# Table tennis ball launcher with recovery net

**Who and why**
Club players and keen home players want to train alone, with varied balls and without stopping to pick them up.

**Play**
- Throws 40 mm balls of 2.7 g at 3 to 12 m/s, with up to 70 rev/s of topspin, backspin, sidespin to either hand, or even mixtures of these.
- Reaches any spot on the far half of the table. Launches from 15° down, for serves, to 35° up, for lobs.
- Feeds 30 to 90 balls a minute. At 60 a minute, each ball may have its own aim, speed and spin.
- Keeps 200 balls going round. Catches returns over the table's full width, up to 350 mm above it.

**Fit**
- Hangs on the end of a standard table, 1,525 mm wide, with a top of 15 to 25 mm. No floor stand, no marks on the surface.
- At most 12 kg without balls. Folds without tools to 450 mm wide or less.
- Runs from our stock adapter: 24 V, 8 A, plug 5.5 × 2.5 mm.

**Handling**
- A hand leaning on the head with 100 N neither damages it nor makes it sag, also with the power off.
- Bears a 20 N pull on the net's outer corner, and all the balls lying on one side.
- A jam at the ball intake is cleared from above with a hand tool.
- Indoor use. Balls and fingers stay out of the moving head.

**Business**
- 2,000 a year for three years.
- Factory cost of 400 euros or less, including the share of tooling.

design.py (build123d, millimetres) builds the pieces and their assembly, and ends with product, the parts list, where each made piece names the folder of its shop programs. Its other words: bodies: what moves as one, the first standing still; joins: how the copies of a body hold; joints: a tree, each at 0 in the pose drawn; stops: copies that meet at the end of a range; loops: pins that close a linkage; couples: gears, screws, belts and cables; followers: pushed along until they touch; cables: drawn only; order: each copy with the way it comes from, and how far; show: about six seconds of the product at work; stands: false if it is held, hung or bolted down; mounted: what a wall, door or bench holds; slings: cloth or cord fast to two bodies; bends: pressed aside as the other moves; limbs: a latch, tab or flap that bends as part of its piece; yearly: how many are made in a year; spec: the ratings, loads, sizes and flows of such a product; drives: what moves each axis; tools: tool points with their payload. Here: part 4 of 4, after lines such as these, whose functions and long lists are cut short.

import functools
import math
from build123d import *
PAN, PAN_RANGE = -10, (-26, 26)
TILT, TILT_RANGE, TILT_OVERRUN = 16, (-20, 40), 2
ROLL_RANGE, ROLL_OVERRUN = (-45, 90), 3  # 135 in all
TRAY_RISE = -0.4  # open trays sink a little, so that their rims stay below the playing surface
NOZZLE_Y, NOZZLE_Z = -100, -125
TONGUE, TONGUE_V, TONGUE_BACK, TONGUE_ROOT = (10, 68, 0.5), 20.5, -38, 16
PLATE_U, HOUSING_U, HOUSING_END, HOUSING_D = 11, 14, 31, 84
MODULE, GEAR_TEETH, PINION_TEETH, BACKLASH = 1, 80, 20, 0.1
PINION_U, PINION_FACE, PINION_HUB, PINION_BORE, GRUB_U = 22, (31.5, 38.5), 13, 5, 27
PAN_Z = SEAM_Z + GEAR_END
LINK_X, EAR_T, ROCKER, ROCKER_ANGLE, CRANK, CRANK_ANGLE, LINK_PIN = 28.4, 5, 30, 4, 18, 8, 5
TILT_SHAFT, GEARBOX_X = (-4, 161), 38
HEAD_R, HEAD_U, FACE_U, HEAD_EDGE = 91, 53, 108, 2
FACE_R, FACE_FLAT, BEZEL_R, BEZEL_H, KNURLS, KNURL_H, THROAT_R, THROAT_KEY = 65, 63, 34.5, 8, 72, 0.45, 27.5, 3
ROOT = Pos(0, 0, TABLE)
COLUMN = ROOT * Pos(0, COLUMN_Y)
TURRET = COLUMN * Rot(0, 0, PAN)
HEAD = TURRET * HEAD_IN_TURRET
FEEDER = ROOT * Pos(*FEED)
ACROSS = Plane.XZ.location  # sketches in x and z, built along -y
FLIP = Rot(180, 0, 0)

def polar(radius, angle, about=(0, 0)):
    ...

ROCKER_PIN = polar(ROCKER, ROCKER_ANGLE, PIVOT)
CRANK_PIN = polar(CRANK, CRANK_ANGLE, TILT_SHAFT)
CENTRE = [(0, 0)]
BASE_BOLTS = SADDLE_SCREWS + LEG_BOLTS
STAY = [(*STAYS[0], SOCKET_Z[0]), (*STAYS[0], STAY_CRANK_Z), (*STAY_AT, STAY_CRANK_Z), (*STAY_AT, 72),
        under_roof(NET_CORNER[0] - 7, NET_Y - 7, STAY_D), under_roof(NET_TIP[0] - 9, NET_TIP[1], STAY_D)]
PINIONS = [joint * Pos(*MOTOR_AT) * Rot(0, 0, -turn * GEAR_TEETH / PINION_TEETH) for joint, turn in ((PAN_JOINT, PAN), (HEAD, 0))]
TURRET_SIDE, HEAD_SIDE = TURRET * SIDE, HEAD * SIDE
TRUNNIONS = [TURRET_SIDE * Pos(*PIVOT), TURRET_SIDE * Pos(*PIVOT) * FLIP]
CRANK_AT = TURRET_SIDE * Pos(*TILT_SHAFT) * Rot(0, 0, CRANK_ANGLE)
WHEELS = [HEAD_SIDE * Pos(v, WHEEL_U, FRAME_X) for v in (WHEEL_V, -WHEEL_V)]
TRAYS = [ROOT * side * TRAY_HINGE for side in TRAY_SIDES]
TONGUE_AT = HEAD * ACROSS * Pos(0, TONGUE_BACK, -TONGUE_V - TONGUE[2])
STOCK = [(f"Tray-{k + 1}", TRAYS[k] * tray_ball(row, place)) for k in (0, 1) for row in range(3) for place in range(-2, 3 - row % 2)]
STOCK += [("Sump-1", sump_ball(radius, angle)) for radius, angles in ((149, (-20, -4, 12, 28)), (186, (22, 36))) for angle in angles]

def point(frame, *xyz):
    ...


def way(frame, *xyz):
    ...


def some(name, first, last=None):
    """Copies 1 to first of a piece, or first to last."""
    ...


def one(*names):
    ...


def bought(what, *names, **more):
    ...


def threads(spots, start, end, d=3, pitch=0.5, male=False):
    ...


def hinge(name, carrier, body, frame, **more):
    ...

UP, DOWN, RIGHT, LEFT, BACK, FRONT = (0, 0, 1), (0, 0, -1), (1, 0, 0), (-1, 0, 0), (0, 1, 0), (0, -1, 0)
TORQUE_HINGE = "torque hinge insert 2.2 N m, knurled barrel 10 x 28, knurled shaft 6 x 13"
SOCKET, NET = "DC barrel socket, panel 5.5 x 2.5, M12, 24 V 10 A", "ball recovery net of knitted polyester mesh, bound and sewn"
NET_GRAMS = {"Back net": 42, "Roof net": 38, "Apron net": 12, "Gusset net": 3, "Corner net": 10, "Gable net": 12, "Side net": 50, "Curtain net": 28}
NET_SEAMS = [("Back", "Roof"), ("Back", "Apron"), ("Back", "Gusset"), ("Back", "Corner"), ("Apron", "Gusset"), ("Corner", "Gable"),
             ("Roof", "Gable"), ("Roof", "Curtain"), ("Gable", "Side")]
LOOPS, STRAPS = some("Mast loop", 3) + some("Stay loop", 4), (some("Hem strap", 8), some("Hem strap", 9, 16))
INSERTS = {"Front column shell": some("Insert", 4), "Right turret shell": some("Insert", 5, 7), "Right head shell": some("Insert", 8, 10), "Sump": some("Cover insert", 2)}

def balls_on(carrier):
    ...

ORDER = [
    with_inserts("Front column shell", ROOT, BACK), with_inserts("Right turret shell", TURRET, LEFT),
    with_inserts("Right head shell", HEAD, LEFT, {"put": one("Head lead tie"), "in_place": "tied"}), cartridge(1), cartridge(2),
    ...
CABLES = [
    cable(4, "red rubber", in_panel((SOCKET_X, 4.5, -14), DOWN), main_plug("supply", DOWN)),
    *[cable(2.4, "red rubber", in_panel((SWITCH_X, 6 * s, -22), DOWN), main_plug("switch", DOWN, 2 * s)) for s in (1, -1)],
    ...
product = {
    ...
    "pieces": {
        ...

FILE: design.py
        **bought(SOCKET, "Power socket", material="PA6", finish="black plastic", grams=2.6, threads=threads(CENTRE, 0, -14, 12, 1, True)),
        **bought("panel nut M12 x 1", "Socket nut", material="brass", finish="nickel", grams=2, threads=threads(CENTRE, 0, 4, 12, 1)),
        **bought("round rocker switch, hole 20, on-off, 10 A at 24 V DC", "Power switch", material="PA6", finish="black plastic", grams=5),
        **bought("strain relief grommet for a 13 mm hole, moulded on its 11 mm cable", "Grommet", material="rubber", finish="black rubber", grams=0.7),
        **bought("split rubber grommet for an 8 mm hole, 3 mm panel", "Harness grommet", material="rubber", finish="black rubber"),
        **bought("nylon cable tie with a strap of 2.5, drawn tight and cut off", "Wheel lead tie", "Head lead tie", material="PA6", finish="black plastic"),
        **bought("two-hole saddle clamp for tube 12, strip 16 x 2", "Leg saddle", material="steel", finish="zinc steel", grams=15),
        **bought("two-hole saddle clamp for tube 14, strip 16 x 2", "Mast saddle", material="steel", finish="zinc steel", grams=16),
        **bought("ribbed end cap for tube 14", "Mast cap", material="LDPE", finish="black plastic"),
        **bought("ribbed end cap for tube 10", "Stay cap", material="LDPE", finish="black plastic"),
        **bought("adjusting pad 40 with rubber face and M8 stud", "Table pad", material="steel", finish="black plastic", grams=38, threads=threads(CENTRE, -24, -64, 8, 1.25, True)),
        **{name: {"bought": NET, "material": "fabric", "finish": "#6d7075 fabric", "grams": grams} for name, grams in NET_GRAMS.items()},
        **bought("hook-and-loop strap 12 wide", "Mast loop", "Stay loop", material="fabric", finish="black fabric"),
        **bought("hook-and-loop strap 20 wide", "Hem strap", material="fabric", finish="black fabric"),
        **bought("table tennis ball 40 mm", "Ball", material="ABS", finish="#f3efe0 plastic", grams=2.7, prop=True),
        **bought("MAGNET 4x3", "Magnet"),
        **bought("grooved pin ISO 8743 6 x 20, centre grooves", "Hinge pin", material="steel", finish="steel", grams=4.4),
        **bought(TORQUE_HINGE, "Torque hinge barrel", material="zinc", finish="zinc steel", grams=9),
        **bought(TORQUE_HINGE, "Torque hinge shaft", material="steel", finish="steel", grams=10),
        **bought("ISO2338 3x10", "Dowel"),
        **bought("ISO2338 3x20", "Cross pin"),
        **bought("ISO2338 5x8", "Link pin"),
        **bought("TAPPING 3.5x13", "Bowl screw"),
        **bought("TAPPING 3.5x16", "Base screw"),
        **bought("INSERT M3x6", "Insert", "Cover insert"),
        **bought("TAPPING 2.9x9.5", "Main board screw", "Riser screw"),
        **bought("TAPPING 2.2x6.5", "Bezel screw"),
        **bought("ISO7380 M3x4", "Spring screw"),
        **bought("ISO7380 M3x5", "Feed motor screw", "Guide screw"),
        **bought("ISO10642 M3x6", "Stepper screw"),
        **bought("ISO7380 M3x6", "Hall screw", "Stator screw"),
        **bought("ISO7380 M3x8", "Hub screw", "Column screw", "Turret screw", "Head screw"),
        **bought("ISO7380 M3x10", "Flange screw"),
        **bought("ISO7380 M3x12", "Board screw"),
        **bought("ISO7380 M3x18", "Gearbox screw"),
        **bought("ISO7380 M4x12", "Foot screw"),
        **bought("ISO7380 M4x10", "Post screw"),
        **bought("ISO7380 M3x16", "Stirrer screw"),
        **bought("ISO10642 M3x8", "Cover screw"),
        **bought("ISO7380 M5x10", "Saddle screw"),
        **bought("ISO7380 M5x20", "Leg bolt"),
        **bought("ISO4762 M3x14", "Trunnion screw"),
        **bought("ISO4762 M5x35", "Stop screw"),
        **bought("ISO10642 M3x20", "Pan housing screw"),
        **bought("ISO10642 M3x30", "Roll housing screw"),
        **bought("ISO4762 M3x60", "Elbow screw"),
        **bought("ISO4026 M3x4", "Pinion grub screw"),
        **bought("ISO4026 M3x6", "Crank grub screw"),
        **bought("ISO4026 M4x5", "Spindle grub screw"),
        **bought("ISO7089 M3", "Trunnion washer"),
        **bought("large washer ISO7093 M4, 12 x 1", "Post washer", material="steel", finish="zinc steel", grams=0.77),
        **bought("CLINCH M5", "Clinch nut"),
        **bought("ISO10511 M4", "Foot nut"),
        **bought("ISO7040 M5", "Stop nut"),
        **bought("ISO4035 M8", "Pad nut"),
        **bought("ISO4035 M5x0.5", "Switch nut"),
    },
    "bodies": {
        "base": one("Sump"),
        "feed rotor": one("Feed shaft", "Feed spindle", "Spindle grub screw", "Cross pin", "Feed rotor", "Feed drum", "Feed bearing inner", "Stirrer", "Stirrer screw"),
        "turret": one("Deck", "Joint housing", "Pan motor", "Home switch", "Right yoke", "Left yoke", "Right elbow half", "Left elbow half", "Tongue", "Tilt motor",
                      "Hall switch", "Axis board", "Right turret shell", "Left turret shell", "Right shoulder cover", "Left shoulder cover", "Collar", "Grommet", "Harness grommet")
        + [copy for name in ("Joint bearing outer", "Joint bearing balls", "Tilt bearing inner", "Trunnion", "Trunnion washer", "Trunnion screw", "Hall screw", "Switch nut", "Dowel")
           for copy in some(name, 2)]
        + [copy for name in ("Pan housing screw", "Stepper screw", "Foot screw", "Foot nut", "Gearbox spacer", "Gearbox screw", "Board spacer", "Board screw") for copy in some(name, 4)]
        + one("Stop sleeve", "Stop screw", "Stop nut") + some("Elbow screw", 3) + some("Turret screw", 3) + INSERTS["Right turret shell"],
        "pan pinion": one("Pan shaft", "Pinion", "Pinion grub screw"),
        "crank": one("Tilt shaft", "Crank", "Crank grub screw", "Link pin"),
        "link": one("Link"),
        "cradle": one("Cradle", "Roll motor", "Magnet", "Right head shell", "Left head shell", "Face ring", "Bezel", "Throat", "Head lead tie")
        + ["Joint housing-2", "Home switch-2", "Link pin-2", "Grommet-2"]
        + [copy for name in ("Switch nut", "Joint bearing outer", "Joint bearing balls", "Dowel") for copy in some(name, 3, 4)] + some("Ear", 2) + some("Tilt bearing outer", 2)
        + some("Stepper screw", 5, 8) + some("Roll housing screw", 4) + some("Head screw", 3) + some("Bezel screw", 3) + INSERTS["Right head shell"],
        "roll pinion": ["Roll shaft-1", "Pinion-2", "Pinion grub screw-2"],
        "head": one("Wheel frame", "Wheel board") + some("Ball guide", 2) + some("Guide screw", 4) + some("Ball spring", 2) + some("Spring screw", 2)
        + ["Joint tube-2", "Ring gear-2", "Circlip-2", "Harness grommet-2"] + some("Joint bearing inner", 3, 4) + some("Flange screw", 5, 8) + some("Wheel stator", 2) + some("Stator screw", 8)
        + some("Board spacer", 5, 7) + some("Board screw", 5, 7) + some("Wheel lead tie", 4),
        "upper wheel": one("Wheel bell", "Wheel hub", "Tyre") + some("Hub screw", 4),
        "lower wheel": ["Wheel bell-2", "Wheel hub-2", "Tyre-2"] + some("Hub screw", 5, 8),
        "right tray": ["Tray-1", "Hinge pin-1", "Torque hinge shaft-1"] + STRAPS[0] + balls_on("Tray-1"),
        "left tray": ["Tray-2", "Hinge pin-2", "Torque hinge shaft-2"] + STRAPS[1] + balls_on("Tray-2"),
    },
    "joins": [  # machine screws without a lock nut carry a nylon locking patch
        ["Bracket pin-1", "Table bracket-1", "press"], ["Bracket cushion-1", "Table bracket-1", "glue"], ["Feed bearing outer-1", "Feed cover-1", "press"],
        ["Cross pin-1", "Feed spindle-1", "press"], ["Feed rotor-1", "Feed spindle-1", "press"], ["Feed drum-1", "Feed rotor-1", "press"],
        *[[f"Dowel-{k}", f"Joint housing-{(k + 1) // 2}", "press"] for k in (1, 2, 3, 4)],
        *[[f"{side} stay-1", "Sump-1", "rests"] for side in ("Right", "Left")],
        ["Feed pad-1", "Feed bowl-1", "glue"], ["Window-1", "Front column shell-1", "weld"], ["Power switch-1", "Base-1", "snap"],  # the weld is ultrasonic
        ["Beam emitter-1", "Right riser half-1", "glue"], ["Beam receiver-1", "Left riser half-1", "glue"],
        ["Tongue-1", "Right elbow half-1", "glue"], ["Tongue-1", "Left elbow half-1", "glue"],
        ["Link pin-1", "Crank-1", "press"], ["Link pin-2", "Ear-1", "press"], ["Magnet-1", "Ear-2", "glue"],
        *[[f"{side} shoulder cover-1", f"{side} turret shell-1", "snap"] for side in ("Right", "Left")],
        *[[insert, f"{shell}-1", "press"] for shell, inserts in INSERTS.items() for insert in inserts],  # knurled, and melted in hot
        ["Stay cap-1", "Right stay-1", "press"], ["Stay cap-2", "Left stay-1", "press"], ["Mast cap-1", "Mast-1", "press"],
        *[[copy, "Chassis-1", "press"] for copy in some("Clinch nut", len(BASE_BOLTS))],
        *[[f"{tube} saddle-{k}", copy, "clamp"] for k in (1, 2) for tube, copy in (("Leg", f"Leg-{k}"), ("Mast", "Mast-1"))],
        *[[f"Tilt bearing outer-{k}", f"Ear-{k}", "press"] for k in (1, 2)],  # a transition fit, located by the bearing's flange
        *[[f"Joint bearing outer-{k}", f"Joint housing-{(k + 1) // 2}", "press"] for k in (1, 2, 3, 4)],
        *[[f"Tyre-{k}", f"Wheel hub-{k}", "overmould"] for k in (1, 2)],  # cured on a primed hub
        *[[f"{pin}-{k}", f"Tray-{k}", "press"] for pin in ("Hinge pin", "Torque hinge shaft") for k in (1, 2)],
        *[[f"Torque hinge barrel-{k}", "Sump-1", "press"] for k in (1, 2)],
        *[[tie, "Wheel frame-1", "tie"] for tie in some("Wheel lead tie", 4)], ["Head lead tie-1", "Right head shell-1", "tie"],
        *[[loop, tube, "tie"] for loop, tube in zip(LOOPS, one("Mast") * 3 + one("Right stay") * 2 + one("Left stay") * 2)],
        *[[loop, net, "sew"] for loop, net in zip(LOOPS, ["Back net-1"] * 3 + ["Roof net-1"] * 2 + ["Roof net-2"] * 2)],
        *[[f"{a} net-{k}", f"{b} net-{k}", "sew"] for a, b in NET_SEAMS for k in (1, 2)],
        *[[strap, f"Tray-{k}", "tie"] for k in (1, 2) for strap in STRAPS[k - 1]],  # each closes over the net's hem, and is opened before its tray is folded
        *[[f"Ball-{k}", copy, "rests"] for k, (copy, _) in enumerate(STOCK, 1)],
    ],
    "joints": [
        hinge("feed", "base", "feed rotor", FEEDER * Pos(0, 0, NOZZLE_Z)),
        hinge("pan", "base", "turret", COLUMN * Pos(0, 0, PAN_Z - HOUSING_END), range=[a - PAN for a in PAN_RANGE]),
        hinge("pan pinion", "turret", "pan pinion", PINIONS[0] * Pos(0, 0, PLATE_U) * FLIP),
        hinge("tilt", "turret", "cradle", TRUNNIONS[1], range=[a - TILT for a in TILT_RANGE]),
        hinge("crank", "turret", "crank", CRANK_AT * Pos(0, 0, GEARBOX_X)),
        hinge("link", "crank", "link", TURRET_SIDE * Pos(*CRANK_PIN, LINK_X + 1.5)),
        hinge("roll", "cradle", "head", HEAD * Pos(0, 0, PINION_U), range=list(ROLL_RANGE)),
        hinge("roll pinion", "cradle", "roll pinion", PINIONS[1] * Pos(0, 0, PLATE_U)),
        hinge("upper wheel", "head", "upper wheel", WHEELS[0] * Pos(0, 0, 12)),
        hinge("lower wheel", "head", "lower wheel", WHEELS[1] * Pos(0, 0, 12)),
        # For packing, the hem straps are opened, the stays lifted out and the emptied trays folded up; a tray's 2 N m of weight doesn't turn its torque hinge.
        *[hinge(f"{side} tray", "base", f"{side} tray", TRAYS[k - 1] * ACROSS, range=[0, 90 - TRAY_RISE], holds_by=[f"Torque hinge shaft-{k}", f"Torque hinge barrel-{k}"])
          for k, side in ((1, "right"), (2, "left"))],
    ],
    "stops": [{"joint": f"{side} tray", "at": 0, "between": [f"Tray-{k}", "Sump-1"]} for k, side in ((1, "right"), (2, "left"))],
    "loops": [{"between": ["link", "cradle"], "at": point(TURRET_SIDE, *ROCKER_PIN, LINK_X + 1.5), "axis": way(TURRET, *RIGHT)}],
    "couples": [{"follows": f"{axis} pinion", "drive": axis, "ratio": sense * GEAR_TEETH / PINION_TEETH, "between": [f"Pinion-{k}", f"Ring gear-{k}"]}
                for k, axis, sense in ((1, "pan", 1), (2, "roll", -1))],
    "limbs": [{"name": "tongue", "of": "Tongue-1", "box": [[-TONGUE[0], TONGUE_ROOT, -1], [TONGUE[0], TONGUE[1] + 1, 1]],
               "at": point(TONGUE_AT, 0, TONGUE_ROOT, TONGUE[2]), "axis": way(TONGUE_AT, *RIGHT), "range": [0, 20]}],
    "followers": [{"joint": "tongue", "between": ["tongue", "Joint tube-2"], "toward": -1}],
    "slings": [["Collar-1", "turret", "cradle"]],
    # A rising tray, with the strap at its tip, pushes the mesh aside.
    "bends": [[f"{name} net-{k}", f"Tray-{k}"] for name in ("Roof", "Curtain") for k in (1, 2)] + [["Roof net-1", STRAPS[0][-2]], ["Roof net-2", STRAPS[1][-1]]],
    "drives": [
        {"joint": "feed", "by": one("Feed motor", "Feed shaft"), "rated": 0.5, "peak": 1, "speed": 360},  # 1.9 balls a turn: 90 a minute at 48 rpm
        {"joint": "pan", "by": one("Pan motor", "Pan shaft"), "rated": 0.5, "peak": 1, "speed": 120},
        # The motor sets the tilt's peak. At rest the worm box holds 7 N m, 11 at the head, against the 5 of a leaning hand.
        {"joint": "tilt", "by": one("Tilt motor", "Tilt shaft"), "rated": 1.6, "peak": 3.4, "speed": 90},
        {"joint": "roll", "by": one("Roll motor", "Roll shaft"), "rated": 0.28, "peak": 0.53, "speed": 240},
        {"joint": "upper wheel", "by": ["Wheel stator-1", "Wheel bell-1"], "rated": 0.04, "peak": 0.06, "speed": 53000},  # 25 m/s at the rim
        {"joint": "lower wheel", "by": ["Wheel stator-2", "Wheel bell-2"], "rated": 0.04, "peak": 0.06, "speed": 53000},
    ],
    "tools": [{"on": "Throat-1", "at": point(HEAD, 0, 0, FACE_U + BEZEL_H), "payload_kg": 0.0027}],
    "cables": CABLES,
    "order": ORDER,
    "show": [{"move": {"pan": pan - PAN, "tilt": tilt - TILT, "roll": roll, "feed": 150 * k, "upper wheel": -1440 * k, "lower wheel": 1080 * k}, "seconds": 1.2}
             for k, (pan, tilt, roll) in enumerate([(20, 8, 0), (0, 38, 80), (-20, 4, -40), (8, -18, 30), (PAN, TILT, 0)], 1)],
    "stands": False,
    "mounted": one("Table bracket") + some("Table pad", 2),
    "spec": {"grams": 9000, "volts": 24, "watts": 125, "loads": [
        {"on": "Right head shell-1", "newtons": 100, "way": list(DOWN), "at": point(HEAD, 0, *polar(HEAD_R, TILT, (0, HEAD_U)))},  # a hand that leans on the head
        {"on": "Right stay-1", "newtons": 20, "way": list(FRONT), "at": point(ROOT, *STAY[-1])},  # a side net, pulled taut
        *[{"on": tray, "newtons": 6, "way": list(DOWN)} for tray in some("Tray", 2)]]},  # all of 200 balls on one side
}
